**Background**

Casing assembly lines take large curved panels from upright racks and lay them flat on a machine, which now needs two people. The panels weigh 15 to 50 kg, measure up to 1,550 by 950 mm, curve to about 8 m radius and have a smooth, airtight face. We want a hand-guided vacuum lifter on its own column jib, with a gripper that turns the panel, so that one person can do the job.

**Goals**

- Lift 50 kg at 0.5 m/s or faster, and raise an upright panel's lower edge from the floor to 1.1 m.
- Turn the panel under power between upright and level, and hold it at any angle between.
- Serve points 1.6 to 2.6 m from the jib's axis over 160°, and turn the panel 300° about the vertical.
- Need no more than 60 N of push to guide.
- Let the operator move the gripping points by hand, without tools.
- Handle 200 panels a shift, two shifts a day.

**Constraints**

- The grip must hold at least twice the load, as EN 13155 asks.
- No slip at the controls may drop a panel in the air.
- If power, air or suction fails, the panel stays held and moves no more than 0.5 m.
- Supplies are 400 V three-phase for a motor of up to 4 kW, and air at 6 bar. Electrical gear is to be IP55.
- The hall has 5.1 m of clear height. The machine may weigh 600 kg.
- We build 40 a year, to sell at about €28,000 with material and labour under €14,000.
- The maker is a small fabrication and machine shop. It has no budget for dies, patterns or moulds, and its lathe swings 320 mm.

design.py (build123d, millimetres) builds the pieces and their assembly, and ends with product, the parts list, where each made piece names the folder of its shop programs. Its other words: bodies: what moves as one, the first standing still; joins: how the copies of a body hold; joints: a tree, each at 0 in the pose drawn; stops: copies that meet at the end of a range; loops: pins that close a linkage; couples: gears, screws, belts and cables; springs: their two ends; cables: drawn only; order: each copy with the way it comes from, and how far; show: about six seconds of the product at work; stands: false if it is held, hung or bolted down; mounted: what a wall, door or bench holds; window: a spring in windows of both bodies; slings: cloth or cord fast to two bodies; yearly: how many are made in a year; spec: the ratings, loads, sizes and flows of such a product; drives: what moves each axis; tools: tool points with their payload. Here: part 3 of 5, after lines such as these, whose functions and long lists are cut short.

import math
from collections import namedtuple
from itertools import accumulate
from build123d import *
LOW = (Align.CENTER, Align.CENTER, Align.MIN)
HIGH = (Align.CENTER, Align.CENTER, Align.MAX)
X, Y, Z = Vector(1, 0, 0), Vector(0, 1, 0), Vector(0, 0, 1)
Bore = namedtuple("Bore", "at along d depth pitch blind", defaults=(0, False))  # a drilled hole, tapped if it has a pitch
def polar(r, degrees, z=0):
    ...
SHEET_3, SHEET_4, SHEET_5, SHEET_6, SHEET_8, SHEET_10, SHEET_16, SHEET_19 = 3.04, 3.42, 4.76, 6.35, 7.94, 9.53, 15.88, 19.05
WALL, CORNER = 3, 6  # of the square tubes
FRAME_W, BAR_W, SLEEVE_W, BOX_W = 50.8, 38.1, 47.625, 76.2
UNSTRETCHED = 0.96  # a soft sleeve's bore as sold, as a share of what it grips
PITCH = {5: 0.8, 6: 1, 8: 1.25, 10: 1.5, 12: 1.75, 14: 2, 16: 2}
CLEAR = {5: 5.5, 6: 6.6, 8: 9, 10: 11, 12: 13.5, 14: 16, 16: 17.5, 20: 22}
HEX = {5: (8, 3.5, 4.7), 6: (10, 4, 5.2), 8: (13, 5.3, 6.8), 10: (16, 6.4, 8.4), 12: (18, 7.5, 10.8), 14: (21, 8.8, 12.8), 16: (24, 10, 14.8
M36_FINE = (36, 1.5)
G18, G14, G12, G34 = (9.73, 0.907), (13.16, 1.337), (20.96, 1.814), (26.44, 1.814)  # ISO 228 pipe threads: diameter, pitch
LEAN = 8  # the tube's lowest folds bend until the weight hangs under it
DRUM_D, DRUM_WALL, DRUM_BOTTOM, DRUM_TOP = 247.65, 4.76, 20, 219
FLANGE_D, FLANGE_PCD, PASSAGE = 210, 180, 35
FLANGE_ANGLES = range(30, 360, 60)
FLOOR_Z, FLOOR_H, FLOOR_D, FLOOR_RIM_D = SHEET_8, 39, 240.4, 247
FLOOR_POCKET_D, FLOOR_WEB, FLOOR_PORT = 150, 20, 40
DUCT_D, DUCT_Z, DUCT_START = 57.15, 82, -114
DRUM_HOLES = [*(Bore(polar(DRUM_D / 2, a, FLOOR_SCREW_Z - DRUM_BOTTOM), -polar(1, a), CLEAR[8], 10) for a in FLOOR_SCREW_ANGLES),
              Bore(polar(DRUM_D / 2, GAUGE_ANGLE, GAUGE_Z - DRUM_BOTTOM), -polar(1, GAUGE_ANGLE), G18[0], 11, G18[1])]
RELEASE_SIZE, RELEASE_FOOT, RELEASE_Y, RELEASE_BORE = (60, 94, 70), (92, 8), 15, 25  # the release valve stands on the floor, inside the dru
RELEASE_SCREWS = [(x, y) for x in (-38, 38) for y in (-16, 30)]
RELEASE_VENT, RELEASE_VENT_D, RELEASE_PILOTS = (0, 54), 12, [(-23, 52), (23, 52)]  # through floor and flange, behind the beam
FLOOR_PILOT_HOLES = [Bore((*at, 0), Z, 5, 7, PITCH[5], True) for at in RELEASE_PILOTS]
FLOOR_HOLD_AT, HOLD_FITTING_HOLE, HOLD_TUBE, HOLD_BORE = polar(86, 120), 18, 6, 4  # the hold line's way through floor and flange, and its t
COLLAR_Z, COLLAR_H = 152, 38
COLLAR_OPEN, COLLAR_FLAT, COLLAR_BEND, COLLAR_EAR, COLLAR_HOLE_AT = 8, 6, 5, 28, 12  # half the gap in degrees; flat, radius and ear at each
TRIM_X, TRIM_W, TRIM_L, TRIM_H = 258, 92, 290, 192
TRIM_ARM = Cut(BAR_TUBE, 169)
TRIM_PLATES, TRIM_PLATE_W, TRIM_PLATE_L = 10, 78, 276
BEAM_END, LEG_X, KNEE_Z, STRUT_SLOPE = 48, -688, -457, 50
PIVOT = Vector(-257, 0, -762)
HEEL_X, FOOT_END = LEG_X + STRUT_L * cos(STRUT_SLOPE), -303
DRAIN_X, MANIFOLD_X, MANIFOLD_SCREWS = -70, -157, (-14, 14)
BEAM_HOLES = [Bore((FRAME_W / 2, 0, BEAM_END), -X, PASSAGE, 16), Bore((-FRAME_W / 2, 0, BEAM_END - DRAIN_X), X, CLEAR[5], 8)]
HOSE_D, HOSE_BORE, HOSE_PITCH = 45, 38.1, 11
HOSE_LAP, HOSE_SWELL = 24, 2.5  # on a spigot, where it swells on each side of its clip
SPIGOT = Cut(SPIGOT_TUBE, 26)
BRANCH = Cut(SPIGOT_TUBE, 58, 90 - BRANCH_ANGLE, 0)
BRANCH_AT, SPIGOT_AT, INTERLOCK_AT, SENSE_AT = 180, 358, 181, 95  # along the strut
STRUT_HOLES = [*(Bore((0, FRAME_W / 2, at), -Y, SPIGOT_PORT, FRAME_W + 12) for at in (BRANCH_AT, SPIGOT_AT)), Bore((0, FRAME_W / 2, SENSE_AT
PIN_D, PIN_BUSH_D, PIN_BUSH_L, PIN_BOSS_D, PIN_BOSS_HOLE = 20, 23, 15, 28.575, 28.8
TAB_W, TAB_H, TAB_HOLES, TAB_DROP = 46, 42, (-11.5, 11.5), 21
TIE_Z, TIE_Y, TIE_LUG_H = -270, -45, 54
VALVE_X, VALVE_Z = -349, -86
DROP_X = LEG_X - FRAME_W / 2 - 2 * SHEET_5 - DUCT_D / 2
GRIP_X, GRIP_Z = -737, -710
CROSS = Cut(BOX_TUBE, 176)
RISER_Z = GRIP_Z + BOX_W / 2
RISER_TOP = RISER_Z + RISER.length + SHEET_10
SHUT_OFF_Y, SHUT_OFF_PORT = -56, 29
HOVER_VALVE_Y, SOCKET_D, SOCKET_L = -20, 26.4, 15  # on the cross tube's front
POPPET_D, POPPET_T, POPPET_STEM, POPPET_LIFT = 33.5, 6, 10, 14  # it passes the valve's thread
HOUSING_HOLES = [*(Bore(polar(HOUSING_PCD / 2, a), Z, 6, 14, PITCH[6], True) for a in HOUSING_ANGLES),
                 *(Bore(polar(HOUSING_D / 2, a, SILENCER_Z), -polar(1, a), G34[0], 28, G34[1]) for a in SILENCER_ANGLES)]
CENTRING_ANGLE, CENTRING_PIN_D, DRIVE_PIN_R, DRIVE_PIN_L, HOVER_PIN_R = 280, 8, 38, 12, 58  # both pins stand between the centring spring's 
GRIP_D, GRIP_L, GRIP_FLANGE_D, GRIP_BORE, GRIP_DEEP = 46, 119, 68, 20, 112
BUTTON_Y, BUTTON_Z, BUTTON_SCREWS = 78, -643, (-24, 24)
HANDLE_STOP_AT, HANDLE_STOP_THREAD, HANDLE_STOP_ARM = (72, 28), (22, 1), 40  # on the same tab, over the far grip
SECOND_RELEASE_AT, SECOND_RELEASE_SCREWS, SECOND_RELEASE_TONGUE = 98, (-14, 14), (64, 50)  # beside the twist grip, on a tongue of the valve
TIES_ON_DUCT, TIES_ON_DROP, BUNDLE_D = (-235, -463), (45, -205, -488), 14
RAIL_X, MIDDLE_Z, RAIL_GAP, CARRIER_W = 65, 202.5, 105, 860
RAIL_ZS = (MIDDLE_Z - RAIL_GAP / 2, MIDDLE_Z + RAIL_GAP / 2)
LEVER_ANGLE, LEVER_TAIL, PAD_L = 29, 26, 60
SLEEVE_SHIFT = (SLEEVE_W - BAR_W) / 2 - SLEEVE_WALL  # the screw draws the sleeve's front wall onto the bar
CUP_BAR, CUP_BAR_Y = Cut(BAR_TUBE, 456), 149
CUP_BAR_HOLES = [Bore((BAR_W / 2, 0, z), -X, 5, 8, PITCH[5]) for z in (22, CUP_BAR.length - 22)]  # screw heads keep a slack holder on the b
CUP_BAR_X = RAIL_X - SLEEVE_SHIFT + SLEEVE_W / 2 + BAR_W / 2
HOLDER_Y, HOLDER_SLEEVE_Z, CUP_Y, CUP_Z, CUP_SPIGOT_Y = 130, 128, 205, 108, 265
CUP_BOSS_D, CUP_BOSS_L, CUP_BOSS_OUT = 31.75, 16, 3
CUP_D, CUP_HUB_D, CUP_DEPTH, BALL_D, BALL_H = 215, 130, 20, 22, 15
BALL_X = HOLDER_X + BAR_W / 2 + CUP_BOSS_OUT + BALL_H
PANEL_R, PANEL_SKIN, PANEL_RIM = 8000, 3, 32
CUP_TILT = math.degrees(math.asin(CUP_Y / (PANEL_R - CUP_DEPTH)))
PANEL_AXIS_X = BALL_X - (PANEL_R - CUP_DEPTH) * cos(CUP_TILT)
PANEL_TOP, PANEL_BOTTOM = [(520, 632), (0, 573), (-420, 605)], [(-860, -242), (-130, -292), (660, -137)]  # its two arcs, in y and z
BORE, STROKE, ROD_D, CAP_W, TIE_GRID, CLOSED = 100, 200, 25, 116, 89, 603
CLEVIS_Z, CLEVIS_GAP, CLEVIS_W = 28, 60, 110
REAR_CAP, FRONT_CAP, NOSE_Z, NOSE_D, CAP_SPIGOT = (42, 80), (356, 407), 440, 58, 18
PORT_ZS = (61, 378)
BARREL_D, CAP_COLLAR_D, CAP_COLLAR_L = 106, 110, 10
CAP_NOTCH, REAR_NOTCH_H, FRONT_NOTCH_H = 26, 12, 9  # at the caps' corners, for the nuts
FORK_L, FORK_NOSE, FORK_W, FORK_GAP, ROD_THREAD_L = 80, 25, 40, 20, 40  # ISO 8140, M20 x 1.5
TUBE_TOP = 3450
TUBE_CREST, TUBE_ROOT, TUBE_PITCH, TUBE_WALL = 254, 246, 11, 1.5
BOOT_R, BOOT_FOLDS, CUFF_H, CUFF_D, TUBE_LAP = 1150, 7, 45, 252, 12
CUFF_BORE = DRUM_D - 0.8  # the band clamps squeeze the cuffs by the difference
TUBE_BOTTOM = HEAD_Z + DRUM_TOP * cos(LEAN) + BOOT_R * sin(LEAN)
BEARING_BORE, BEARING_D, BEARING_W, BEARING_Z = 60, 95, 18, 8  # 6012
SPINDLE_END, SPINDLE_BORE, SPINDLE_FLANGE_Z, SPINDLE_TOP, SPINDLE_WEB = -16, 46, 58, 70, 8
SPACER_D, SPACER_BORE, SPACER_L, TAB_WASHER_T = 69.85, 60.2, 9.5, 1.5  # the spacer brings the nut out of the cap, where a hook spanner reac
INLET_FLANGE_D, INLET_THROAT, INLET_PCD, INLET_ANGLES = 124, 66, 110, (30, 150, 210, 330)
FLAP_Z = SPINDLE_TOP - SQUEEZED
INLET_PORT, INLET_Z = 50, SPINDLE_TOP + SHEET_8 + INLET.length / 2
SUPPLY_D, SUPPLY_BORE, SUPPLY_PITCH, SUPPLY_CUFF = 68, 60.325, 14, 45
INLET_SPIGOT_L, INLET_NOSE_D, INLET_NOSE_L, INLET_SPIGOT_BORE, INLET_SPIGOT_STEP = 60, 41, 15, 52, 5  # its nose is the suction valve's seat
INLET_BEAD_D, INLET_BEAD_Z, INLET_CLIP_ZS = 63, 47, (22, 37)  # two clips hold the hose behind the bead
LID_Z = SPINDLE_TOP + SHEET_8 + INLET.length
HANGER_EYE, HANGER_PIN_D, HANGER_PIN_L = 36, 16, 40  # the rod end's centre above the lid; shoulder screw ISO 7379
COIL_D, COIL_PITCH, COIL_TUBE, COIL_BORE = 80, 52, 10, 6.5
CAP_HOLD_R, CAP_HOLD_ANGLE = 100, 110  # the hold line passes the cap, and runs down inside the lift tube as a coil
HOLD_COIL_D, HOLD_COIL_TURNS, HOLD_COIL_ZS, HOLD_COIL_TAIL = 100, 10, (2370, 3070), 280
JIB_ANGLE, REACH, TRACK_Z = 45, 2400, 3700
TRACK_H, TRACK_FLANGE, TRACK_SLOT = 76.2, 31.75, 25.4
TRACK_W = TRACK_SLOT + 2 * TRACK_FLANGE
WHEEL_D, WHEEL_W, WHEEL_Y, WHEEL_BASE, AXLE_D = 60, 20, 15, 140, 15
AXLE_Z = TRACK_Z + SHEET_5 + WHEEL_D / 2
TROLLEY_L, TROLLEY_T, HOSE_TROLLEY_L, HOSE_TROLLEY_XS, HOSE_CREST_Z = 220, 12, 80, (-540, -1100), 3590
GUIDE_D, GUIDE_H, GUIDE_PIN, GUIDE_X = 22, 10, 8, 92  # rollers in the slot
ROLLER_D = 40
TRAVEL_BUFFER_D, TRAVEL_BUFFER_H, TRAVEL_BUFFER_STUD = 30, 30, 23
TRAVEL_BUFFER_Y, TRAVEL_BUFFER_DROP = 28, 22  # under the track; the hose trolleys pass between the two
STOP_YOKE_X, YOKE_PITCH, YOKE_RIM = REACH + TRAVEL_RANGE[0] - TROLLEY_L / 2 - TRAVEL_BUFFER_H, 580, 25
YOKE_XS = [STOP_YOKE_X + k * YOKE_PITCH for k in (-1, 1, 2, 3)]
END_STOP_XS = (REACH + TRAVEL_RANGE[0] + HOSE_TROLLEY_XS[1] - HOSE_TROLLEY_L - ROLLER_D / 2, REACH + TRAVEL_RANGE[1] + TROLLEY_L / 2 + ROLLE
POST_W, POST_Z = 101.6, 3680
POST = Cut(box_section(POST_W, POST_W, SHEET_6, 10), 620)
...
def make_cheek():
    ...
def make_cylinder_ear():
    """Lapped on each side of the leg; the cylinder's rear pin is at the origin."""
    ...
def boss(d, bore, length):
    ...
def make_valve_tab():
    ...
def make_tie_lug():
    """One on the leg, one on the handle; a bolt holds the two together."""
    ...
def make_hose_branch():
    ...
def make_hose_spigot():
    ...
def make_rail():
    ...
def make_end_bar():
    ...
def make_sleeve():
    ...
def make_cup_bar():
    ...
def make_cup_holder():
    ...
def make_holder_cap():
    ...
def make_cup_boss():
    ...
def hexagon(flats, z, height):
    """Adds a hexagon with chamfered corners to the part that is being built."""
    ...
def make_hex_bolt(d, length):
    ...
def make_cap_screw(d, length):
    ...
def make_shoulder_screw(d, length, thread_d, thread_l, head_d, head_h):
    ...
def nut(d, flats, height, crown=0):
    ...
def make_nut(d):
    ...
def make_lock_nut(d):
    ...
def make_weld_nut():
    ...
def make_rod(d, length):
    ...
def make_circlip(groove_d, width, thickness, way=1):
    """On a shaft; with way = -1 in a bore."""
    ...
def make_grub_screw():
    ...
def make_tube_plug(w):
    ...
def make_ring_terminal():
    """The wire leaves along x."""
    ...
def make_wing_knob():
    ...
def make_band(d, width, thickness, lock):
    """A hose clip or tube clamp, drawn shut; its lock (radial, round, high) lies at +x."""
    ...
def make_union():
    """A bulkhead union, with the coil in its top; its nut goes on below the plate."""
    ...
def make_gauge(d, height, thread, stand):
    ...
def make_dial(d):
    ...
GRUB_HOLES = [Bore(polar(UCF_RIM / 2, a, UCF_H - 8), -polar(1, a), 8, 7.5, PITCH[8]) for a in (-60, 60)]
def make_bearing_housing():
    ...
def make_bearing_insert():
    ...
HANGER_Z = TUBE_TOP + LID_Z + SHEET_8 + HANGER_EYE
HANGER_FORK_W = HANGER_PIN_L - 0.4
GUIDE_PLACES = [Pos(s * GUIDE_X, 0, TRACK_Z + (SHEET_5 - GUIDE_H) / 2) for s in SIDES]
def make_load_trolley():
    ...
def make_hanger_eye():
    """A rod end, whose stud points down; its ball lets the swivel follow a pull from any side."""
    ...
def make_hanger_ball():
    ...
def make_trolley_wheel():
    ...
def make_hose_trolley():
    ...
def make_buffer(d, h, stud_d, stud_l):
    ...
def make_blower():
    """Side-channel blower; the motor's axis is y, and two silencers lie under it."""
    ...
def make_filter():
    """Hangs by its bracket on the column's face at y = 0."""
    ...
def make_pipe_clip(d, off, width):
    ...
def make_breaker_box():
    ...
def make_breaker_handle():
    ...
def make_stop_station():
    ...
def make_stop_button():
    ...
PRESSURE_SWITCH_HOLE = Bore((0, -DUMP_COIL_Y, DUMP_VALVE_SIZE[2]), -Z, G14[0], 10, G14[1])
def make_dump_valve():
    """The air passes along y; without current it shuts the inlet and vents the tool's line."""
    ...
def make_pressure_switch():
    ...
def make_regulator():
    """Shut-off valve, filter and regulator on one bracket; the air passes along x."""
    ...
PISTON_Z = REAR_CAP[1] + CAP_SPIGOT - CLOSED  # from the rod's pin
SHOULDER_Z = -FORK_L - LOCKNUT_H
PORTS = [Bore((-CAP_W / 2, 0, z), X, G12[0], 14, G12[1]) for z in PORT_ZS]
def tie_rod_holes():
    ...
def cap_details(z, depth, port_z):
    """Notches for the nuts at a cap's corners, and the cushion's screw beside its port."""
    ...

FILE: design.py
def make_front_cap():
    with BuildPart() as cap:
        with Locations((0, 0, FRONT_CAP[0])):
            add(end_plate(CAP_W, CAP_W, 12, FRONT_CAP[1] - FRONT_CAP[0]))
        with Locations(*((0, s * CAP_W / 2, FRONT_CAP[0] + 14) for s in SIDES)):
            Box(62, 80, 40, align=LOW, mode=Mode.SUBTRACT)
        add(solid_of([(BORE / 2, FRONT_CAP[0] - CAP_SPIGOT), (BORE / 2, FRONT_CAP[0]), (34, FRONT_CAP[0]), (34, FRONT_CAP[1]), (NOSE_D / 2, FRONT_CAP[1]), (NOSE_D / 2, NOSE_Z),
                      (GAITER_NECK / 2, NOSE_Z), (GAITER_NECK / 2, NOSE_Z + GAITER_LAP)]))
        with Locations((0, 0, FRONT_CAP[0] - CAP_COLLAR_L)):
            add(ring(CAP_COLLAR_D, BARREL_D, CAP_COLLAR_L))
        tie_rod_holes()
        cap_details(FRONT_CAP[1] - FRONT_NOTCH_H, FRONT_NOTCH_H, PORT_ZS[1])
        drill([PORTS[1], Bore(PORTS[1].at, X, 12, CAP_W / 2), Bore((0, 0, FRONT_CAP[0] - CAP_SPIGOT), Z, 36, 52), Bore((0, 0, 0), Z, ROD_D + 0.06, CLOSED)])
    return cap.part


def make_barrel():
    return ring(BARREL_D, BORE, FRONT_CAP[0] - REAR_CAP[1])


def make_tie_rod():
    return solid_of(contour([(10, CLEVIS_Z - 14, FRONT_CAP[1] + 14)]))


def make_clevis():
    with BuildPart() as clevis:
        with BuildSketch(Plane.XZ) as side:
            with Locations((0, CLEVIS_Z)):
                Rectangle(50, CLEVIS_Z + 22, align=(Align.CENTER, Align.MAX))
            chamfer(side.vertices().group_by(Axis.Y)[0], 13)
            Circle(PIN_D / 2, mode=Mode.SUBTRACT)
        extrude(amount=CLEVIS_W / 2, both=True)
        Box(CAP_W, CLEVIS_GAP, 2 * CLEVIS_Z, mode=Mode.SUBTRACT)
        with Locations((0, 0, CLEVIS_Z)):
            add(end_plate(CAP_W, CAP_W, 12, REAR_CAP[0] - CLEVIS_Z))
        tie_rod_holes()
    return clevis.part


def make_piston_rod():
    """With its piston; the fork's pin is at the origin."""
    return solid_of([(BORE / 2 - 0.05, PISTON_Z), (BORE / 2 - 0.05, PISTON_Z + PISTON_H), (ROD_D / 2, PISTON_Z + PISTON_H), (ROD_D / 2, SHOULDER_Z), (10, SHOULDER_Z), (10, SHOULDER_Z + ROD_THREAD_L)])


def make_gaiter_ring():
    return boss(GAITER_NECK, ROD_D, RING_L)


def make_fork():
    with BuildPart() as fork:
        with BuildSketch(Plane.XZ) as side:
            with Locations((0, FORK_NOSE)):
                Rectangle(FORK_W, FORK_L + FORK_NOSE - 18, align=(Align.CENTER, Align.MAX))
            chamfer(side.vertices().group_by(Axis.Y)[-1], 11)
            fillet([v for v in side.vertices() if v.Y > 0], 12)
            Circle(PIN_D / 2, mode=Mode.SUBTRACT)
        extrude(amount=FORK_W / 2, both=True)
        with Locations((0, 0, -FORK_L)):
            Cylinder(17, 20, align=LOW)
            Cylinder(10, FORK_L / 2, align=LOW, mode=Mode.SUBTRACT)
        Box(FORK_W, FORK_GAP, FORK_L, mode=Mode.SUBTRACT)
    return fork.part


FLOW_PILOTS = [Bore((s * 15, 0, z), -X * s, 4, 8) for s in SIDES for z in (28, 47)]  # the lower ones tap its inlet, the upper ones open its check valve; one pair is plugged


def make_flow_control():
    """Throttles the air both ways, and holds it in the cylinder until the other port is fed; its screw also bleeds it for service."""
    with BuildPart() as body:
        Cylinder(G12[0] / 2, 12, align=HIGH)
        hexagon(24, 0, 10)
        Cylinder(9, 22, align=LOW)
        with Locations((0, 0, 20)):
            add(end_plate(30, 30, 8, FLOW_H - 20))
        with Locations(facing((0, 0, FLOW_TUBE_Z), Y)):
            Cylinder(7.5, 30, align=LOW)
            Cylinder(4, 30, align=LOW, mode=Mode.SUBTRACT)
        Cylinder(4, 2 * FLOW_H, mode=Mode.SUBTRACT)
        drill(FLOW_PILOTS)
    return body.part


def make_flow_screw():
    with BuildPart() as screw:
        hexagon(19, 0, 9)
        Cylinder(6, 18, align=LOW)
        Cylinder(4, 10, align=HIGH)
    return screw.part


# ================================================================ valves and grips
def tab_holes(z):
    return [Bore((x, 0, z), Y, 5, 14, PITCH[5]) for x in TAB_HOLES]


VALVE_MOUTHS = [*(Bore((x, VALVE_SIZE[1] / 2, -VALVE_SIZE[2] / 2), Z, G14[0], 10, G14[1]) for x in VALVE_PORTS), Bore((0, VALVE_SIZE[1], -10), -Y, G14[0], 10, G14[1])]
VALVE_SCREW_Z = -FRAME_W - TAB_DROP - VALVE_Z
VALVE_BREATHER = Bore((0, VALVE_SIZE[1] - 5, -VALVE_SIZE[2] / 2), Z, 5, 6, PITCH[5])
PILOT_MOUTH = Bore((PILOT_SIZE[0], 0, 0), -X, 5, 6, PITCH[5])


def make_tilt_valve():
    with BuildPart() as valve:
        Box(*VALVE_SIZE, align=(Align.CENTER, Align.MIN, Align.CENTER))
        chamfer(valve.edges().filter_by(Axis.X), 1.5)
        with Locations(*(facing((s * 26, VALVE_SIZE[1], -10), Y) for s in SIDES)):
            Cone(7, 5, 18, align=LOW)  # exhaust silencers
        drill([*VALVE_MOUTHS, VALVE_BREATHER, *tab_holes(VALVE_SCREW_Z)])
    return valve.part


def make_valve_breather():
    with BuildPart() as breather:
        add(solid_of([(2.5, -4), (2.5, 0), (3.8, 0), (3.2, 15)]))
        hexagon(8, 0, 4)
    return breather.part


def make_pilot_cap():
    with BuildPart() as cap:
        Box(*PILOT_SIZE, align=(Align.MIN, Align.CENTER, Align.CENTER))
        chamfer(cap.edges().filter_by(Axis.X), 2)
        with Locations(*((PILOT_SIZE[0], j * PILOT_SIZE[1] / 2, k * 12) for j in SIDES for k in SIDES)):
            Box(36, 10, 9, mode=Mode.SUBTRACT)  # recesses of its screws
        drill([PILOT_MOUTH])
    return cap.part


def collets(ports):
    return [facing((x, MANIFOLD_SIZE[1] / 2, s * (MANIFOLD_SIZE[2] / 2 + COLLET_H)), Z * s) for x, s, _ in ports]


def collet_block(ports):
    """A block on two screws, with a push-in collet at each port."""
    with BuildPart() as block:
        Box(*MANIFOLD_SIZE, align=(Align.CENTER, Align.MIN, Align.CENTER))
        for place, (*_, tube) in zip(collets(ports), ports):
            with Locations(place * Pos(0, 0, -COLLET_H)):
                add(ring(tube + 6, tube, COLLET_H))
        drill([Bore((x, 0, 0), Y, CLEAR[5], MANIFOLD_SIZE[1]) for x in MANIFOLD_SCREWS])
    return block.part


def make_manifold():
    """Two separate ways: the tilt's air, and the hold line."""
    return collet_block(MANIFOLD_PORTS)


def make_trip_valve():
    """Feeds the hold line through a nozzle, and vents it as soon as the air fails."""
    return collet_block(TRIP_PORTS)


INTERLOCK_PORTS = [*(Bore((INTERLOCK_SIZE[0] / 2, y, 10), -X, 4, 10) for y in (7, 23)),  # release out, and the signal to the hover valve
                   Bore((30, 0, -6), Y, 4, 10),  # the cups' vacuum
                   *(Bore((x, 15, -INTERLOCK_SIZE[2] / 2), Z, 5, 6, PITCH[5]) for x in (29, 10))]  # air in from the buttons, release in
INTERLOCK_SCREW_HOLE = Bore((4, INTERLOCK_SIZE[1], 14), -Y, 6, 10, PITCH[6])


def make_interlock():
    """Passes the release buttons' air only while the tube has carried the tool alone for a second, and opens the hover valve without a load."""
    with BuildPart() as block:
        Box(*INTERLOCK_SIZE, align=(Align.CENTER, Align.MIN, Align.CENTER))
        fillet(block.edges().filter_by(Axis.Y), 4)
        drill([*tab_holes(0), *INTERLOCK_PORTS, INTERLOCK_SCREW_HOLE])
    return block.part


BUTTON_PORTS = [*(Bore((x, 18, 0), Z, 4, 10) for x in (-32, -20, -8)),  # tilt up, tilt down, grip
                *(Bore((-BUTTON_SIZE[0] / 2, y, z), X, 4, 10) for y, z in ((14, 27), (-14, 27), (-4, 9)))]  # air on to the interlock, release, air in


def make_button_valve():
    """Tilt up and tilt down; grip and release, each in a guard ring."""
    buttons = [facing(((k - 1.5) * BUTTON_PITCH, BUTTON_SIZE[1] / 2, BUTTON_SIZE[2] / 2), Y) for k in range(4)]
    with BuildPart() as box:
        add(end_plate(BUTTON_SIZE[0], BUTTON_SIZE[1], 1, BUTTON_SIZE[2]))
        with Locations(*buttons):
            add(solid_of([(11, 0), (11, 4), (8, 4), (8, 9)]))
        with Locations(*buttons[2:]):
            add(ring(21.6, 18, 12))
        drill([*(Bore((s, 0, 0), Z, 5, 14, PITCH[5]) for s in BUTTON_SCREWS), *BUTTON_PORTS])
    return box.part


HANDLE_STOP_PORTS = [*(Bore((x, s * HANDLE_STOP_SIZE[1] / 2, 30), -Y * s, tube, 10) for x, s, tube in ((0, 1, HOLD_TUBE), (7, -1, HOLD_TUBE), (-7, -1, 4))),  # in, on to the shut-off valve, on to the buttons
                     Bore((0, 0, HANDLE_STOP_SIZE[2]), -Z, HOLD_TUBE, 10)]  # exhaust

HANDLE_STOP_SOCKET = Bore((0, 0, 0), Z, HANDLE_STOP_THREAD[0], 12, HANDLE_STOP_THREAD[1])


def make_handle_stop_valve():
    """The hold line runs through it; its button latches it open to the air."""
    with BuildPart() as valve:
        add(end_plate(*HANDLE_STOP_SIZE[:2], 3, HANDLE_STOP_SIZE[2]))
        drill([HANDLE_STOP_SOCKET, *HANDLE_STOP_PORTS])
    return valve.part


def make_handle_stop_button():
    """Screws through the tab into its valve."""
    with BuildPart() as button:
        add(make_stop_button())
        Cylinder(HANDLE_STOP_THREAD[0] / 2, SHEET_5 + 9, align=HIGH)
    return button.part


SECOND_RELEASE_PORTS = [Bore((x, SECOND_RELEASE_SIZE[1] / 2, 22), -Y, 4, 10) for x in (-7, 7)]  # in from the first release button, and on to the interlock
SECOND_RELEASE_HOLES = [Bore((0, s, 0), Z, 5, 14, PITCH[5]) for s in SECOND_RELEASE_SCREWS]


def make_second_release_button():
    """In series with the release button by the far grip, and too far from it for one hand; it has a guard ring too."""
    w, length, h = SECOND_RELEASE_SIZE
    with BuildPart() as valve:
        add(end_plate(w, length, 3, h))
        with Locations((0, 0, h)):
            add(solid_of([(11, 0), (11, 4), (8, 4), (8, 9)]))
            add(ring(21.6, 18, 12))
        drill([*SECOND_RELEASE_HOLES, *SECOND_RELEASE_PORTS])
    return valve.part


HOVER_PILOT = Bore((HOVER_VALVE_D / 2, 0, HOVER_VALVE_L - 8), -X, 4, 9)


def make_hover_valve():
    """Lets in the further air that the empty tool needs to hover with the grip at neutral; its knob sets how much."""
    r, length = HOVER_VALVE_D / 2, HOVER_VALVE_L
    with BuildPart() as valve:
        add(solid_of([(G12[0] / 2, -12), (G12[0] / 2, 0), (r - 0.5, 0), (r - 0.5, 9), (r, 9), (r, length), (4, length), (4, length + 3), (8, length + 3), (8, length + 11)]))
        hexagon(HOVER_VALVE_D, 0, 8)
        with Locations(facing((0, 0, 21), Y)):
            Cone(10, 9, 42, align=LOW)  # its silencer
        drill([HOVER_PILOT, Bore((0, 0, -12), Z, 13, 22)])
    return valve.part


def make_release_valve():
    """Set to grip, it joins the cups below to the drum; set to release, it shuts the drum and lets the vent's air into the cups."""
    with BuildPart() as valve:
        with Locations((0, RELEASE_Y)):
            add([end_plate(RELEASE_FOOT[0], RELEASE_SIZE[1], 16, RELEASE_FOOT[1]), end_plate(*RELEASE_SIZE[:2], 4, RELEASE_SIZE[2])])
        drill([Bore((0, 0, 0), Z, RELEASE_BORE, RELEASE_SIZE[2]), Bore((*RELEASE_VENT, 0), Z, RELEASE_VENT_D, 20),
               *(Bore((*at, 0), Z, 3, 20) for at in RELEASE_PILOTS), *(Bore((*at, 0), Z, CLEAR[6], RELEASE_FOOT[1]) for at in RELEASE_SCREWS)])
    return valve.part


def make_extension():
    r = G34[0] / 2
    return revolved([(9, -13), (r, -13), (r, 0), (18, 0), (18, EXTENSION_L), (r, EXTENSION_L), (r, 6), (9, 6)])


def make_silencer():
    with BuildPart() as silencer:
        add(solid_of([(G34[0] / 2, -12), (G34[0] / 2, 0), (14.5, 0), (13.5, SILENCER_L - 2), (11.5, SILENCER_L)]))
        hexagon(30, 0, 6)
        add(solid_of([(9, -12), (9, SILENCER_L - 4)]), mode=Mode.SUBTRACT)
    return silencer.part


def make_relief_body():
    """Spring-loaded vacuum valve: the two black ends and the stem between them."""
    r, length, ends = BARREL_VALVE_D / 2, BARREL_VALVE_L, BARREL_VALVE_ENDS
    with BuildPart() as body:
        add(solid_of([(G34[0] / 2, -14), (G34[0] / 2, 0), (r - 1, 0), (r, ends), (r - 2, ends), (r - 2, length - ends), (r, length - ends), (r, length - 2), (r - 2, length)]))
        add(solid_of([(10, -14), (10, ends), (15, ends), (15, length - ends)]), mode=Mode.SUBTRACT)
    return body.part


def make_valve_barrel():
    return ring(BARREL_VALVE_D, BARREL_VALVE_D - 4, BARREL_VALVE_L - 2 * BARREL_VALVE_ENDS)


SHUT_OFF_MOUTH = Bore((0, 17.5, 5.75), -Y, HOLD_TUBE, 10)


def make_shut_off_body():
    """Air under its piston holds the poppet up against a spring."""
    r, length, ends = BARREL_VALVE_D / 2, BARREL_VALVE_L, BARREL_VALVE_ENDS
    with BuildPart() as body:
        add(solid_of([(M36_FINE[0] / 2, -SHEET_10), (M36_FINE[0] / 2, 0), (r - 0.5, 0), (r - 0.5, 1.5), (r - 4, 1.5), (r - 4, ends - 1), (r, ends - 1), (r, ends), (r - 2, ends),
                      (r - 2, length - ends), (r, length - ends), (r, length - 2), (r - 2, length)]))
        hexagon(35, 1.5, ends - 2.5)
        add(solid_of([(POPPET_STEM / 2 + 0.03, -SHEET_10), (POPPET_STEM / 2 + 0.03, ends + 5), (16, ends + 5), (16, length - ends)]), mode=Mode.SUBTRACT)
        drill([SHUT_OFF_MOUTH])
    return body.part


def make_poppet(reach):
    """With its stem and piston, for a seat so far under the plate that its valve screws into; its rubber face is at the origin."""
    piston = reach + SHEET_10 + BARREL_VALVE_ENDS + 8
    return solid_of([(POPPET_D / 2, 0), (POPPET_D / 2, POPPET_T), (POPPET_STEM / 2, POPPET_T), (POPPET_STEM / 2, piston), (15.95, piston), (15.95, piston + 10)])


def make_grip():
    r, bore = GRIP_D / 2, UNSTRETCHED * GRIP_BORE / 2
    with BuildPart() as grip:
        with BuildSketch(Plane.XZ):
            with BuildLine():
                Polyline((r - 3, 9), (GRIP_FLANGE_D / 2, 5), (GRIP_FLANGE_D / 2, 0), (bore, 0), (bore, GRIP_DEEP), (0, GRIP_DEEP), (0, GRIP_L), (r - 9, GRIP_L))
                RadiusArc((r - 9, GRIP_L), (r - 1, GRIP_L - 8), 8)
                ThreePointArc((r - 1, GRIP_L - 8), (r, GRIP_L * 0.6), (r - 3, 9))
            make_face()
        revolve(axis=Axis.Z)
    return grip.part


# ================================================================ cups; the ball's centre is at the origin
STUD_SOCKET = Bore((0, 0, -BALL_H - CUP_BOSS_L), Z, FLOW_VALVE_THREAD[0], 10, FLOW_VALVE_THREAD[1])


def make_ball_stud():
    with BuildPart() as stud:
        Sphere(BALL_D / 2)
        add(solid_of([(8, -BALL_H - CUP_BOSS_L), (8, -BALL_H), (7, -BALL_H), (7, -5)]))
        hexagon(22, -BALL_H, 5)
        Cylinder(4.5, 80, mode=Mode.SUBTRACT)
        drill([STUD_SOCKET])
    return stud.part


def make_flow_valve():
    with BuildPart() as valve:
        add(solid_of([(FLOW_VALVE_THREAD[0] / 2, -8), (FLOW_VALVE_THREAD[0] / 2, 0), (5.4, 0), (5.4, 12)]))
        hexagon(11, 0, 6)
        Cylinder(3, 40, mode=Mode.SUBTRACT)
    return valve.part


def make_cup_plate():
    with BuildPart() as plate:
        add(solid_of([(19, -6), (22, -3), (22, 2), (CUP_HUB_D / 2, 4), (CUP_HUB_D / 2, 13)]))
        Sphere(BALL_D / 2, mode=Mode.SUBTRACT)
        Cylinder(6, 40, mode=Mode.SUBTRACT)
    return plate.part


def make_cup_lip():
    hub, rim = CUP_HUB_D / 2, CUP_D / 2
    return revolved([(hub, 2), (hub + 10, 2), (hub + 14, 7), (rim, CUP_DEPTH - 3), (rim, CUP_DEPTH), (rim - 7, CUP_DEPTH), (hub + 12, 13), (hub, 13)])


def make_panel():
    """The work: a curved casing panel with a drilled rim."""
    with BuildSketch(Plane.YZ) as outline:
        with BuildLine():
            top, bottom = ThreePointArc(*PANEL_TOP), ThreePointArc(*PANEL_BOTTOM)
            Line(top @ 1, bottom @ 0)
            Line(bottom @ 1, top @ 0)
        make_face()
    field, seam = (offset(outline.sketch, -inset, kind=Kind.INTERSECTION) for inset in (48, 24))
    skin, inner, rim = (Pos(PANEL_AXIS_X, 0, 0) * Rot(0, 0, 180) * Cylinder(PANEL_R + out, 2000) for out in (PANEL_SKIN, 0, -PANEL_RIM))
    with BuildPart() as panel:
        extrude(outline.sketch, amount=2 * BALL_X, dir=X)
        add(skin, mode=Mode.INTERSECT)
        add(rim, mode=Mode.SUBTRACT)
        add(inner & extrude(field, amount=2 * BALL_X, dir=X, mode=Mode.PRIVATE), mode=Mode.SUBTRACT)
        with Locations(*(facing(edge @ ((k + 0.5) / n), X) for edge in seam.edges() for n in [round(edge.length / 70)] for k in range(n))):
            Cylinder(4, 2 * BALL_X, align=LOW, mode=Mode.SUBTRACT)
    return panel.part


# ================================================================ bellows and hoses
def bellows(length, lap, neck, crest, root, pitch, wall):
    """Folds between two plain sleeves of bore neck."""
    count = 2 * round((length - 2 * lap) / pitch)
    folds = [((root if k % 2 else crest) / 2 - wall, lap + (length - 2 * lap) * k / count) for k in range(1, count)]
    inside = [(neck / 2, 0), (neck / 2, lap + 0.5), *folds, (neck / 2, length - lap - 0.5), (neck / 2, length)]
    return revolved([*inside, *((r + wall, z) for r, z in reversed(inside))])


def skinned(outside, inside):
    """A hollow body through two rows of circles, each (plane, diameter)."""
    rows = [[Wire.make_circle(d / 2, plane) for plane, d in row] for row in (outside, inside)]
    walls = [Face.make_surface_from_curves(a.edge(), b.edge()) for row in rows for a, b in zip(row, row[1:])]
    return Solid(Shell([*walls, *(Face(rows[0][k], [rows[1][k]]) for k in (0, -1))])).fix()


def curve(start, points, end):
    """Leaves the place start along its z, and comes to the place end against its z."""
    points = [spot(start), *points, spot(end)]
    runs = accumulate((b - a).length for a, b in zip(points, points[1:]))
    return Edge.make_spline(points, [heading(start), -heading(end)], parameters=[0, *runs], scale=False)


def planes_along(way, count):
    """Even stations on a curve, without twist."""
    planes, across = [], Plane(origin=(0, 0, 0), z_dir=way % 0).x_dir
    for k in range(count + 1):
        along = way % (k / count)
        across = (across - along * across.dot(along)).normalized()
        planes.append(Plane(way @ (k / count), x_dir=across, z_dir=along))
    return planes


def ribbed_hose(way, d, bore, pitch, lap, swell=0):
    """Along the curve way, with a plain lap beyond each of its ends, which may swell on each side of a clip."""
    planes = planes_along(way, 4 * round(way.length / pitch / 2))
    near, far = (lap - CLIP_W) / 2, (lap + CLIP_W) / 2
    end = [(near - 1, d + swell), (near, d), (far, d), (far + 1, d + swell), (lap, d + swell)] if swell else [(lap, d)]
    first, last = [(planes[0].offset(-at), size) for at, size in reversed(end)], [(planes[-1].offset(at), size) for at, size in end]
    return skinned([*first, *((plane, d - 2 * RIB * pitch * (k % 2)) for k, plane in enumerate(planes)), *last], [(plane, bore) for plane in (first[0][0], *planes[::4], last[-1][0])])


def make_tube_cuff():
    return ring(CUFF_D, CUFF_BORE, CUFF_H + TUBE_LAP)


def make_lift_tube():
    return bellows(TUBE_TOP - TUBE_BOTTOM, TUBE_LAP, CUFF_D, TUBE_CREST, TUBE_ROOT, TUBE_PITCH, TUBE_WALL)


def make_tube_boot():
    """The tube's lowest folds, which bend, and its cuff on the drum."""
    count = 4 * BOOT_FOLDS
    planes = [Plane(Pos(BOOT_R, 0, 0) * Rot(0, LEAN * k / count, 0) * Pos(-BOOT_R, 0, 0)) for k in range(count + 1)]
    row = [(Plane.XY.offset(-CUFF_H), CUFF_D), *((plane, (CUFF_D, TUBE_CREST + 4, CUFF_D, TUBE_ROOT)[k % 4]) for k, plane in enumerate(planes)), (planes[-1].offset(TUBE_LAP), CUFF_D)]
    return skinned(row, [(plane, d - CUFF_D + CUFF_BORE) for plane, d in row])


def make_gaiter():
    return bellows(SPAN + SHOULDER_Z - RING_L + GAITER_LAP - NOSE_Z, GAITER_LAP, GAITER_NECK, GAITER_D, 44, 15, 1.5)


CUP_HOSE_ENDS = [(BRANCHES[0] * Pos(0, 0, BRANCH.length), HOLDER_SPIGOTS[0] * Pos(0, 0, SPIGOT.length)), (STRUT_SPIGOTS[0] * Pos(0, 0, SPIGOT.length), HOLDER_SPIGOTS[1] * Pos(0, 0, SPIGOT.length)),
                 (STRUT_SPIGOTS[1] * Pos(0, 0, SPIGOT.length), HOLDER_SPIGOTS[2] * Pos(0, 0, SPIGOT.length)), (BRANCHES[1] * Pos(0, 0, BRANCH.length), HOLDER_SPIGOTS[3] * Pos(0, 0, SPIGOT.length))]


def make_cup_hose(k):
    start, end = CUP_HOSE_ENDS[k]
    return ribbed_hose(curve(start, [spot(TOOL, p) for p in CUP_HOSE_WAYS[k]], end), HOSE_D, HOSE_BORE, HOSE_PITCH, HOSE_LAP, HOSE_SWELL)


SUPPLY_START, SUPPLY_END = INLET_MOUTH * Pos(0, 0, INLET_SPIGOT_L), TROLLEY * facing((HOSE_TROLLEY_XS[1], SUPPLY_CUFF / 2, HOSE_CREST_Z), Y)
SUPPLY_CURVE = curve(SUPPLY_START, [spot(TROLLEY, p) for p in SUPPLY_WAY], SUPPLY_END)


def make_supply_cuff():
    return ring(SUPPLY_D, UNSTRETCHED * SUPPLY_BORE, SUPPLY_CUFF)


def make_supply_hose():
    return ribbed_hose(SUPPLY_CURVE, SUPPLY_D, SUPPLY_BORE, SUPPLY_PITCH, SUPPLY_CUFF)


def coiled_tube(way, d, bore, deep):
    """Along the curve way, and straight on so deep into the fitting at each end."""
    planes = planes_along(way, round(way.length / 20))
    planes = [planes[0].offset(-deep), *planes, planes[-1].offset(deep)]
    return skinned([(plane, d) for plane in planes], [(plane, bore) for plane in planes])


def make_air_coil():
    axis = Edge.make_spline([Vector(p) for p in COIL_WAY])
    turns = [plane.from_local_coords(polar(COIL_D / 2, 45 * k)) for k, plane in enumerate(planes_along(axis, 8 * round(axis.length / COIL_PITCH)))]
    low, high = (end * Pos(0, 0, UNION_H + 5) for end in COIL_ENDS)
    return coiled_tube(curve(low, [spot(low, 0, 0, 35), *turns], high), COIL_TUBE, COIL_BORE, UNION_DEEP + 5)


def make_hold_coil():
    """Hangs inside the lift tube."""
    count, (z0, z1) = 8 * HOLD_COIL_TURNS, HOLD_COIL_ZS
    turns = [polar(HOLD_COIL_D / 2, CAP_HOLD_ANGLE + 45 * k, z0 + (z1 - z0) * k / count) for k in range(count + 1)]
    low, high = (end * Pos(0, 0, HOLD_FITTING[3] + 5) for end in (FLOOR_HOLD_PORTS[1], CAP_HOLD_PORTS[0]))
    return coiled_tube(curve(low, [spot(low, 0, 0, 50), *turns, *(spot(high, 0, 0, z) for z in range(HOLD_COIL_TAIL, 0, -40))], high), HOLD_TUBE, HOLD_BORE, 21)


# ================================================================ where the copies go
UPRIGHT, OVER = Rot(90, 0, 0), Rot(180, 0, 0)  # stands a plate in the xz plane; turns a piece over
CORNERS = [(i, j) for i in SIDES for j in SIDES]


def plate_at(place, x, y, z, thickness):
    """For a plate that stands in the xz plane with its middle at y."""
    return place * Pos(x, y + thickness / 2, z) * UPRIGHT


def mouth(place, bore):
    """For what screws into that hole."""
    return place * facing(bore.at, -Vector(bore.along))


ANCHORS = [COLUMN * Pos(i * ANCHOR_GRID / 2, j * ANCHOR_GRID / 2, SHEET_19) for i, j in CORNERS]
BRACKETS = [JIB * Pos(0, 0, BRACKET_ZS[0]), JIB * Pos(0, 0, BRACKET_ZS[1]) * OVER]  # their inner faces
GUSSETS = [*(plate_at(COLUMN * Rot(0, 0, a), COLUMN_W / 2, 0, SHEET_19, SHEET_10) for a in range(0, 360, 90)), *(plate_at(b * OVER, -SLEW_OFFSET, 0, SHEET_16, SHEET_10) for b in BRACKETS)]
BEARING_BOLTS = [b * Pos(i * UCF_GRID / 2, j * UCF_GRID / 2) for b in BRACKETS for i, j in CORNERS]
GRUBS = [mouth(b, hole) for b in BRACKETS for hole in GRUB_HOLES]
TRACK_AXIS = JIB * Pos(POST_W / 2, 0, TRACK_Z + TRACK_H / 2)
ON_STOP_ARM = COLUMN * facing(((COLUMN_W + FRAME_W) / 2, -STOP_ARM.length / 2, TRACK_Z + TRACK_H / 2), Y, X)
BUFFERS = [mouth(ON_STOP_ARM, hole) for hole in STOP_ARM_HOLES]
ARM_PLUGS = [ON_STOP_ARM * OVER, ON_STOP_ARM * Pos(0, 0, STOP_ARM.length)]
END_STOPS = [JIB * facing((x, 0, TRACK_Z + TRACK_H / 2), Y) for x in END_STOP_XS]
STOP_YOKE, *YOKES = (JIB * facing((x - SHEET_10, 0, TRACK_Z), X, Y) for x in (STOP_YOKE_X, *YOKE_XS))
TRAVEL_BUFFERS = [STOP_YOKE * Pos(s * TRAVEL_BUFFER_Y, -TRAVEL_BUFFER_DROP, SHEET_10) for s in SIDES]
ON_BRACE = JIB * Pos(POST_W / 2, 0, BRACE_Z) * Rot(0, 90 + BRACE_SLOPE, 0)
ON_DIAGONALS = [JIB * Pos(xs[0], 0, z) * Rot(0, 90 + cut.start, 0) for xs, z, cut in zip(DIAGONAL_XS, DIAGONAL_ZS, DIAGONALS)]
WHEELS = [TROLLEY * facing((i * WHEEL_BASE / 2, j * WHEEL_Y, AXLE_Z), Y * j) for i, j in CORNERS]
HANGER = TROLLEY * facing((0, 0, HANGER_Z), Y)
BLOWER = COLUMN * Pos(BLOWER_X, 0, SHEET_19)
FILTER = COLUMN * Pos(0, -COLUMN_W / 2, FILTER_Z)
FILTER_GAUGE, VACUUM_SWITCH = (mouth(FILTER, port) for port in FILTER_PORTS)
PIPE_CLIPS = [COLUMN * facing((0, -COLUMN_W / 2, z), -Y, Z) for z in PIPE_CLIP_ZS]
TUBE_CLIPS = [COLUMN * facing((COLUMN_W / 2, 0, z), X, Z) for z in TUBE_CLIP_ZS]
EARTH = COLUMN * facing((0, COLUMN_W / 2, EARTH_Z), Y, Z)
SUPPLY_TIPS = [*(FILTER * facing((0, -FILTER_OFF, s * (FILTER_H / 2 + 50)), Z * s, X) for s in (1, -1)), BLOWER * facing(BLOWER_INLET, -Y, X)]
BREAKER, REGULATOR, STOP_STATION = (COLUMN * facing((0, COLUMN_W / 2, z), Y, -X) for z in (BREAKER_Z, REGULATOR_Z, STOP_STATION_Z))
DUMP_VALVE = COLUMN * facing((COLUMN_W / 2, 0, DUMP_VALVE_Z), X, Y)
PRESSURE_SWITCH = DUMP_VALVE * Pos(PRESSURE_SWITCH_HOLE.at)
BRACKET_SCREWS = [*(BREAKER * Pos(0, s, 4) for s in BREAKER_SCREWS), *(unit * Pos(s, 0, 3) for unit in (REGULATOR, STOP_STATION, DUMP_VALVE) for s in REGULATOR_SCREWS)]
RELIEF = BLOWER * Pos(BLOWER_INLET.X, BLOWER_TEE_Y, BLOWER_INLET.Z + 50)
TAB_WASHER = SPINDLE * Pos(0, 0, BEARING_Z - SPACER_L) * OVER
SUCTION_PAD, SUCTION_REACH = SPINDLE * facing((0, BOX_W / 2, INLET_Z), Y, -X), BOX_W - INLET_NOSE_L
SUCTION, SUCTION_POPPET = (SUCTION_PAD * Pos(0, 0, z) for z in (SHEET_10, POPPET_LIFT - SUCTION_REACH))
TRIP = SPINDLE * facing((BOX_W / 2 + SHEET_10, 0, INLET_Z), Y, Z)
INLET_CLIPS = [INLET_MOUTH * Pos(0, 0, z) for z in INLET_CLIP_ZS]
TUBE_CLAMPS = [CAP * Pos(0, 0, CUFF_H / 2), TOOL * Pos(0, 0, DRUM_TOP - CUFF_H / 2) * Rot(0, 0, 185)]

ON_DRUM = TOOL * Pos(0, 0, DRUM_BOTTOM)
FLOOR_SCREWS = [mouth(ON_DRUM, hole) for hole in DRUM_HOLES[:3]]
FLANGE_BOLTS = [TOOL * Pos(polar(FLANGE_PCD / 2, a)) * OVER for a in FLANGE_ANGLES]
RELEASE = TOOL * Pos(0, 0, FLOOR_Z + FLOOR_WEB)
HEAD_GAUGE = mouth(ON_DRUM, DRUM_HOLES[3])
COLLAR_BOLT, COLLAR_GRIP = TOOL * facing((EAR_ROOT.X - COLLAR_HOLE_AT, 0, COLLAR_Z), -Y), 2 * EAR_ROOT.Y + SHEET_5
ON_TRIM_ARM = TOOL * Pos(DRUM_D / 2 + SHEET_5, 0, COLLAR_Z) * Rot(0, 90, 0)
TRIM_STOP = ON_TRIM_ARM * Pos(0, 0, TRIM_ARM.length + SHEET_8)
TRIM = TOOL * Pos(TRIM_X, 0, COLLAR_Z - SLEEVE_SHIFT + SLEEVE_W / 2)
TRIM_NUT_ZS = (-HEX[10][2], SHEET_3 + TRIM_PLATES * SHEET_16, TRIM_H - SHEET_3 - HEX[10][2])
ON_BEAM = TOOL * Pos(BEAM_END, 0, -FRAME_W / 2) * Rot(0, -90, 0)
ON_FOOT = TOOL * Pos(HEEL_X, 0, PIVOT.Z) * Rot(0, 90, 0)
TIE_BOLT = TOOL * facing((LEG_X - FRAME_W / 2 - SHEET_5, TIE_Y, TIE_Z), X, Y)  # between the two lugs
ON_CROSS = TOOL * facing((DROP_X, -CROSS.length / 2, GRIP_Z), Y, Z)
FAR_GRIP = TOOL * facing((GRIP_X, CROSS.length / 2 + SHEET_6, GRIP_Z), Y, X)
BUTTONS = TOOL * facing((DROP_X + BOX_W / 2, BUTTON_Y, BUTTON_Z), X, Y)
EXTENSIONS = [mouth(CONTROL, hole) for hole in HOUSING_HOLES[4:6]]
CENTRING = CONTROL * Rot(0, 0, CENTRING_ANGLE)
HOVER_SCREW = CENTRING * Pos(HOVER_PIN_R, 0, -2 * SHEET_6) * OVER
HOVER_SOCKET = TOOL * facing((DROP_X + BOX_W / 2, HOVER_VALVE_Y, GRIP_Z), X, Z)
HOVER_VALVE = HOVER_SOCKET * Pos(0, 0, SOCKET_L)
HANDLE_STOP = BUTTONS * Pos(*HANDLE_STOP_AT, SHEET_5)
SECOND_RELEASE = CONTROL * Pos(SECOND_RELEASE_AT, 0, -SHEET_6)
SHUT_OFF = TOOL * Pos(DROP_X, SHUT_OFF_Y, RISER_TOP) * Rot(0, 0, -60)
POPPET = TOOL * Pos(DROP_X, SHUT_OFF_Y, RISER_Z + POPPET_LIFT)
VALVE = TOOL * Pos(VALVE_X, -VALVE_Y, VALVE_Z)
PILOTS = [VALVE * Pos(0, VALVE_SIZE[1] / 2, 0) * Rot(0, 0, a) * Pos(VALVE_SIZE[0] / 2, 0, 0) for a in (0, 180)]
INTERLOCK = ON_STRUT * Pos(FRAME_W / 2 + TAB_DROP, VALVE_Y, INTERLOCK_AT) * Rot(0, -90, 0) * Rot(0, 0, 180)
TAB_HEADS = [VALVE * Pos(0, 0, VALVE_SCREW_Z) * UPRIGHT, INTERLOCK * UPRIGHT]  # between each valve and its tab
MANIFOLD = TOOL * Pos(MANIFOLD_X, FRAME_W / 2 + SHEET_10, -FRAME_W / 2)
PORT_NUTS = [mouth(ON_BEAM, BEAM_HOLES[1]), mouth(ON_STRUT, STRUT_HOLES[2])]
VALVE_FITTINGS = [mouth(VALVE, hole) for hole in VALVE_MOUTHS]
PILOT_FITTINGS = [*(mouth(pilot_cap, PILOT_MOUTH) for pilot_cap in PILOTS), PORT_NUTS[1] * Pos(0, 0, PORT_NUT_H), *(mouth(TOOL * Pos(0, 0, FLOOR_Z), hole) for hole in FLOOR_PILOT_HOLES)]
INTERLOCK_MOUTHS = [mouth(INTERLOCK, port) for port in INTERLOCK_PORTS]
HANDLE_TIES = [*(TOOL * facing((x, 0, DUCT_Z), -X, Y) for x in TIES_ON_DUCT), *(TOOL * facing((DROP_X, 0, z), -Z, Y) for z in TIES_ON_DROP)]
PIVOT_AXIS, REAR_AXIS, ROD_AXIS = (place * facing((0, 0, 0), Y, X) for place in (TOOL * Pos(PIVOT), CYLINDER, ROD_END))
FLOW_CONTROLS = [CYLINDER * facing(port.at, -X, Y * s) for port, s in zip(PORTS, SIDES)]

RAIL_FRAME = [CARRIER * Pos(RAIL_X, 0, MIDDLE_Z) * Rot(a, 0, 0) for a in (0, 180)]
ON_LEVER = CARRIER * Rot(0, LEVER_ANGLE, 0) * Pos(0, 0, -LEVER_TAIL)
CUP_BARS = [CARRIER * Pos(CUP_BAR_X, s * CUP_BAR_Y, MIDDLE_Z) for s in SIDES]
SLEEVES = [*(CARRIER * facing((RAIL_X - SLEEVE_SHIFT, s * CUP_BAR_Y, z), Y, X) for s in SIDES for z in RAIL_ZS),
           *(bar * Pos(-SLEEVE_SHIFT, 0, k * HOLDER_SLEEVE_Z) for bar in CUP_BARS for k in SIDES), TRIM * facing((4, 0, -SLEEVE_W / 2), X, Z)]  # their middles
WELD_NUTS = [sleeve * facing((-SLEEVE_W / 2, 0, 0), -X, Z if k in range(4, 8) else Y) for k, sleeve in enumerate(SLEEVES)]
TO_BAR = SLEEVE_W / 2 + SLEEVE_SHIFT - BAR_W / 2  # from a weld nut's foot to the bar in the sleeve

PLUGS = [ON_BRACE * Pos(0, 0, BRACE.length), *(bar * facing((0, 0, k * CUP_BAR.length / 2), Z * k, X) for bar in CUP_BARS for k in SIDES)]
HOLDER_STOPS = [mouth(bar * Pos(0, 0, -CUP_BAR.length / 2), hole) for bar in CUP_BARS for hole in CUP_BAR_HOLES]
BALLS = [CARRIER * Pos(BALL_X, s * CUP_Y, MIDDLE_Z + k * CUP_Z) for s, k in CORNERS]
CUP_STUDS = [ball * Rot(0, 90, 0) for ball in BALLS]
CUPS = [ball * Rot(0, 0, s * CUP_TILT) * Rot(0, 90, 0) for ball, (s, k) in zip(BALLS, CORNERS)]
SPIGOT_TIPS = [ends[side] * Rot(0, 0, 0 if side else 180) for side in (0, 1) for ends in CUP_HOSE_ENDS]


def on_supply(k, toward):
    """On the supply hose at a point of its way, with x leaning toward that direction."""
    at = spot(TROLLEY, SUPPLY_WAY[k])
    along = SUPPLY_CURVE.tangent_at(at)
    return facing(at, along, toward - along * toward.dot(along))


HOSE_TIES = [on_supply(k, toward) for k, toward in zip(SUPPLY_TIES, (Y, -Z, -Z, Y, X))]

if __name__ == "__main__":
    gusset, bracket, stub, channel = make_gusset(), make_bearing_bracket(), make_slew_stub(), make_track_channel()
    housing, insert, wheel, hose_trolley, buffer, pipe_clip = make_bearing_housing(), make_bearing_insert(), make_trolley_wheel(), make_hose_trolley(), make_buffer(BUFFER_D, BUFFER_H, 10, BUFFER_STUD), make_pipe_clip(SUPPLY_D, PIPE_OFF, 25)
    trim_end, trim_plate, frame_cap, cheek, ear, tab, lug = make_trim_end(), make_trim_plate(), make_frame_cap(), make_cheek(), make_cylinder_ear(), make_valve_tab(), make_tie_lug()
    branch, spigot, rail, end_bar, sleeve, cup_bar = make_hose_branch(), make_hose_spigot(), make_rail(), make_end_bar(), make_sleeve(), make_cup_bar()
    holder, holder_cap, cup_boss, stud, cup_plate, cup_lip = make_cup_holder(), make_holder_cap(), make_cup_boss(), make_ball_stud(), make_cup_plate(), make_cup_lip()
    weld_nut, knob, plug, grip, extension, silencer, union = make_weld_nut(), make_wing_knob(), make_tube_plug(BAR_W), make_grip(), make_extension(), make_silencer(), make_union()
    track_yoke, pilot_cap, tie_rod, flow_control, flow_screw = make_track_yoke(), make_pilot_cap(), make_tie_rod(), make_flow_control(), make_flow_screw()
    nut_10, washer_20, pin_bush, pin_clip = make_nut(10), ring(37, 21, 3), ring(PIN_BUSH_D, PIN_D, PIN_BUSH_L), make_circlip(19, 2.6, 1.2)
    clip, supply_clip, post_cap, gasket = make_band(HOSE_D, CLIP_W, CLIP_T, CLIP_LOCK), make_band(SUPPLY_D, CLIP_W, CLIP_T, CLIP_LOCK), make_post_cap(), make_gasket()
    assembly = Compound(children=[
        # the column, and what it carries
        COLUMN * make_base_plate(),  # Base plate-1
        COLUMN * Pos(0, 0, SHEET_19) * make_column(),  # Column-1
        COLUMN * Pos(0, 0, COLUMN_TOP) * make_column_cap(),  # Column cap-1
        *[place * gusset for place in GUSSETS],  # Gusset
        *[place * Pos(0, 0, -SHEET_16) * bracket for place in BRACKETS],  # Bearing bracket
        *[place * Pos(0, 0, 30) * make_rod(20, 30 + SHEET_19) for place in ANCHORS],  # Anchor
        *[place * washer_20 for place in ANCHORS],  # Anchor washer
        *[place * Pos(0, 0, 3) * make_nut(20) for place in ANCHORS],  # Anchor nut
        ON_STOP_ARM * make_stop_arm(),  # Stop arm-1
        *[place * buffer for place in BUFFERS],  # Slew buffer
        *[place * Pos(0, 0, -WALL) * OVER * make_lock_nut(10) for place in BUFFERS],  # Buffer nut
        *[place * make_tube_plug(FRAME_W) for place in ARM_PLUGS],  # Arm plug
        *[place * housing for place in BRACKETS],  # Slew bearing housing
        *[place * Pos(0, 0, -SHEET_16) * OVER * make_hex_bolt(14, 55) for place in BEARING_BOLTS],  # Bearing bolt
        *[place * Pos(0, 0, UCF_FLANGE) * make_lock_nut(14) for place in BEARING_BOLTS],  # Bearing nut
        BLOWER * make_blower(),  # Blower-1
        *[mouth(COLUMN * Pos(0, 0, 6), hole) * make_hex_bolt(12, 20) for hole in BASE_HOLES],  # Blower bolt
        RELIEF * make_relief_body(),  # Relief valve-1
        RELIEF * Pos(0, 0, BARREL_VALVE_ENDS) * make_valve_barrel(),  # Relief valve barrel-1
        FILTER * make_filter(),  # Filter-1
        *[FILTER * facing((0, -5, z), -Y) * make_hex_bolt(6, 12) for z in FILTER_SCREWS],  # Filter bolt
        *[place * Pos(0, 0, -SUPPLY_CUFF) * make_supply_cuff() for place in SUPPLY_TIPS],  # Supply cuff
        *[place * supply_clip for place in (*INLET_CLIPS, *(tip * Pos(0, 0, -SUPPLY_CUFF / 2) for tip in SUPPLY_TIPS))],  # Supply hose clip
        VACUUM_SWITCH * make_pressure_switch(),  # Vacuum switch-1
        FILTER_GAUGE * make_gauge(63, 40, G14[0], 12),  # Filter gauge-1
        FILTER_GAUGE * Pos(0, 0, 40) * make_dial(63),  # Filter gauge dial-1
        *[place * pipe_clip for place in PIPE_CLIPS],  # Pipe clip
        *[place * make_pipe_clip(8, TUBE_OFF, 12) for place in TUBE_CLIPS],  # Tube clip
        EARTH * ring(*WASHER_6),  # Earth washer-1
        EARTH * Pos(0, 0, WASHER_6[2]) * make_ring_terminal(),  # Earth terminal-1
        EARTH * Pos(0, 0, WASHER_6[2] + 1) * make_hex_bolt(6, 12),  # Earth bolt-1
        BREAKER * make_breaker_box(),  # Breaker-1
        BREAKER * Pos(0, 0, BREAKER_H) * make_breaker_handle(),  # Breaker handle-1
        REGULATOR * make_regulator(),  # Air regulator-1
        STOP_STATION * make_stop_station(),  # Stop station-1
        STOP_STATION * Pos(0, 0, STOP_STATION_SIZE[1]) * make_stop_button(),  # Stop button-1
        DUMP_VALVE * make_dump_valve(),  # Dump valve-1
        PRESSURE_SWITCH * make_pressure_switch(),  # Pressure switch-1
        *[place * make_cap_screw(6, 12) for place in BRACKET_SCREWS],  # Bracket screw
        # the jib
        JIB * Pos(0, 0, POST_Z) * make_post(),  # Post-1
        *[JIB * Pos(0, 0, z) * post_cap for z in (POST_Z - SHEET_16, POST_Z + POST.length)],  # Post cap
        *[place * Pos(0, 0, UCF_H + gap + STUB_SHOULDER_L) * OVER * stub for place, gap in zip(BRACKETS, STUB_GAPS)],  # Slew stub
        *[place * insert for place in BRACKETS],  # Slew bearing insert
        *[place * Pos(0, 0, (STUB_D - UCF_RIM) / 2 + 6) * make_grub_screw() for place in GRUBS],  # Grub screw
        *[TRACK_AXIS * Rot(a, 0, 0) * Pos(0, -TRACK_W / 2, 0) * Rot(0, 90, 0) * channel for a in (0, 180)],  # Track channel
        TRACK_AXIS * Pos(0, 0, (TRACK_H + SHEET_6) / 2) * Rot(0, 90, 0) * make_track_strip(),  # Track strip-1
        *[place * track_yoke for place in YOKES],  # Track yoke
        STOP_YOKE * make_stop_yoke(),  # Stop yoke-1
        *[place * make_buffer(TRAVEL_BUFFER_D, TRAVEL_BUFFER_H, 8, TRAVEL_BUFFER_STUD) for place in TRAVEL_BUFFERS],  # Travel buffer
        *[place * Pos(0, 0, -SHEET_10) * OVER * make_lock_nut(8) for place in TRAVEL_BUFFERS],  # Travel buffer nut
        ON_BRACE * make_brace(),  # Brace-1
        JIB * Pos(STAY_XS[0], 0, STAY_Z) * make_long_stay(),  # Long stay-1
        JIB * Pos(STAY_XS[1], 0, STAY_Z) * make_middle_stay(),  # Middle stay-1
        ON_DIAGONALS[0] * make_long_diagonal(),  # Long diagonal-1
        ON_DIAGONALS[1] * make_short_diagonal(),  # Short diagonal-1
        *[plate_at(JIB, TIE_PLATE_XS[0], s * (BAR_W + SHEET_5) / 2, STAY_Z, SHEET_5) * make_tie_plate() for s in SIDES],  # Tie plate
        *[place * Pos(0, 0, SHEET_5 - TRACK_W / 2) * ring(ROLLER_D, 12.5, TRACK_W - 2 * SHEET_5) for place in END_STOPS],  # End stop
        *[place * Pos(0, 0, -TRACK_W / 2) * OVER * make_hex_bolt(12, 110) for place in END_STOPS],  # End stop bolt
        *[place * Pos(0, 0, TRACK_W / 2) * make_lock_nut(12) for place in END_STOPS],  # End stop nut
        # trolleys, swivel and lift tube
        TROLLEY * make_load_trolley(),  # Load trolley-1
        *[place * wheel for place in WHEELS],  # Trolley wheel
        *[TROLLEY * Pos(x, 0, 0) * hose_trolley for x in HOSE_TROLLEY_XS],  # Hose trolley
        *[TROLLEY * place * ring(GUIDE_D, GUIDE_PIN + 0.1, GUIDE_H) for place in GUIDE_PLACES],  # Guide roller
        HANGER * Pos(0, 0, -HANGER_FORK_W / 2) * OVER * make_shoulder_screw(HANGER_PIN_D, HANGER_PIN_L, 12, 18, 24, 11),  # Hanger bolt-1
        HANGER * Pos(0, 0, HANGER_PIN_L - HANGER_FORK_W / 2) * ring(24, 13, 2.5),  # Hanger washer-1
        HANGER * Pos(0, 0, HANGER_PIN_L - HANGER_FORK_W / 2 + 2.5) * make_lock_nut(12),  # Hanger nut-1
        HANGER * make_hanger_ball(),  # Hanger ball-1
        TROLLEY * Pos(0, 0, HANGER_Z) * make_hanger_eye(),  # Hanger eye-1
        SPINDLE * Pos(0, 0, LID_Z + SHEET_8) * nut(16, HEX[16][0], 8),  # Eye jam nut-1
        SPINDLE * Pos(0, 0, LID_Z) * OVER * make_lock_nut(16),  # Eye nut-1
        SPINDLE * Pos(0, 0, LID_Z) * make_inlet_lid(),  # Inlet lid-1
        SPINDLE * Pos(0, 0, SPINDLE_TOP + SHEET_8) * make_inlet_box(),  # Inlet box-1
        SPINDLE * Pos(0, 0, SPINDLE_TOP) * make_inlet_flange(),  # Inlet flange-1
        INLET_MOUTH * make_inlet_spigot(),  # Inlet spigot-1
        SUCTION_PAD * make_suction_pad(),  # Suction pad-1
        SUCTION * make_shut_off_body(),  # Suction valve-1
        SUCTION * Pos(0, 0, BARREL_VALVE_ENDS) * make_valve_barrel(),  # Suction valve barrel-1
        SUCTION_POPPET * make_poppet(SUCTION_REACH),  # Suction poppet-1
        TRIP * make_trip_valve(),  # Trip valve-1
        *[place * gasket for place in (SPINDLE * Pos(0, 0, FLAP_Z), TOOL * Pos(0, 0, FLOOR_Z))],  # Gasket
        SPINDLE * make_swivel_spindle(),  # Swivel spindle-1
        *[SPINDLE * Pos(polar(INLET_PCD / 2, a, SPINDLE_TOP + SHEET_8)) * make_cap_screw(6, 16) for a in INLET_ANGLES],  # Spindle screw
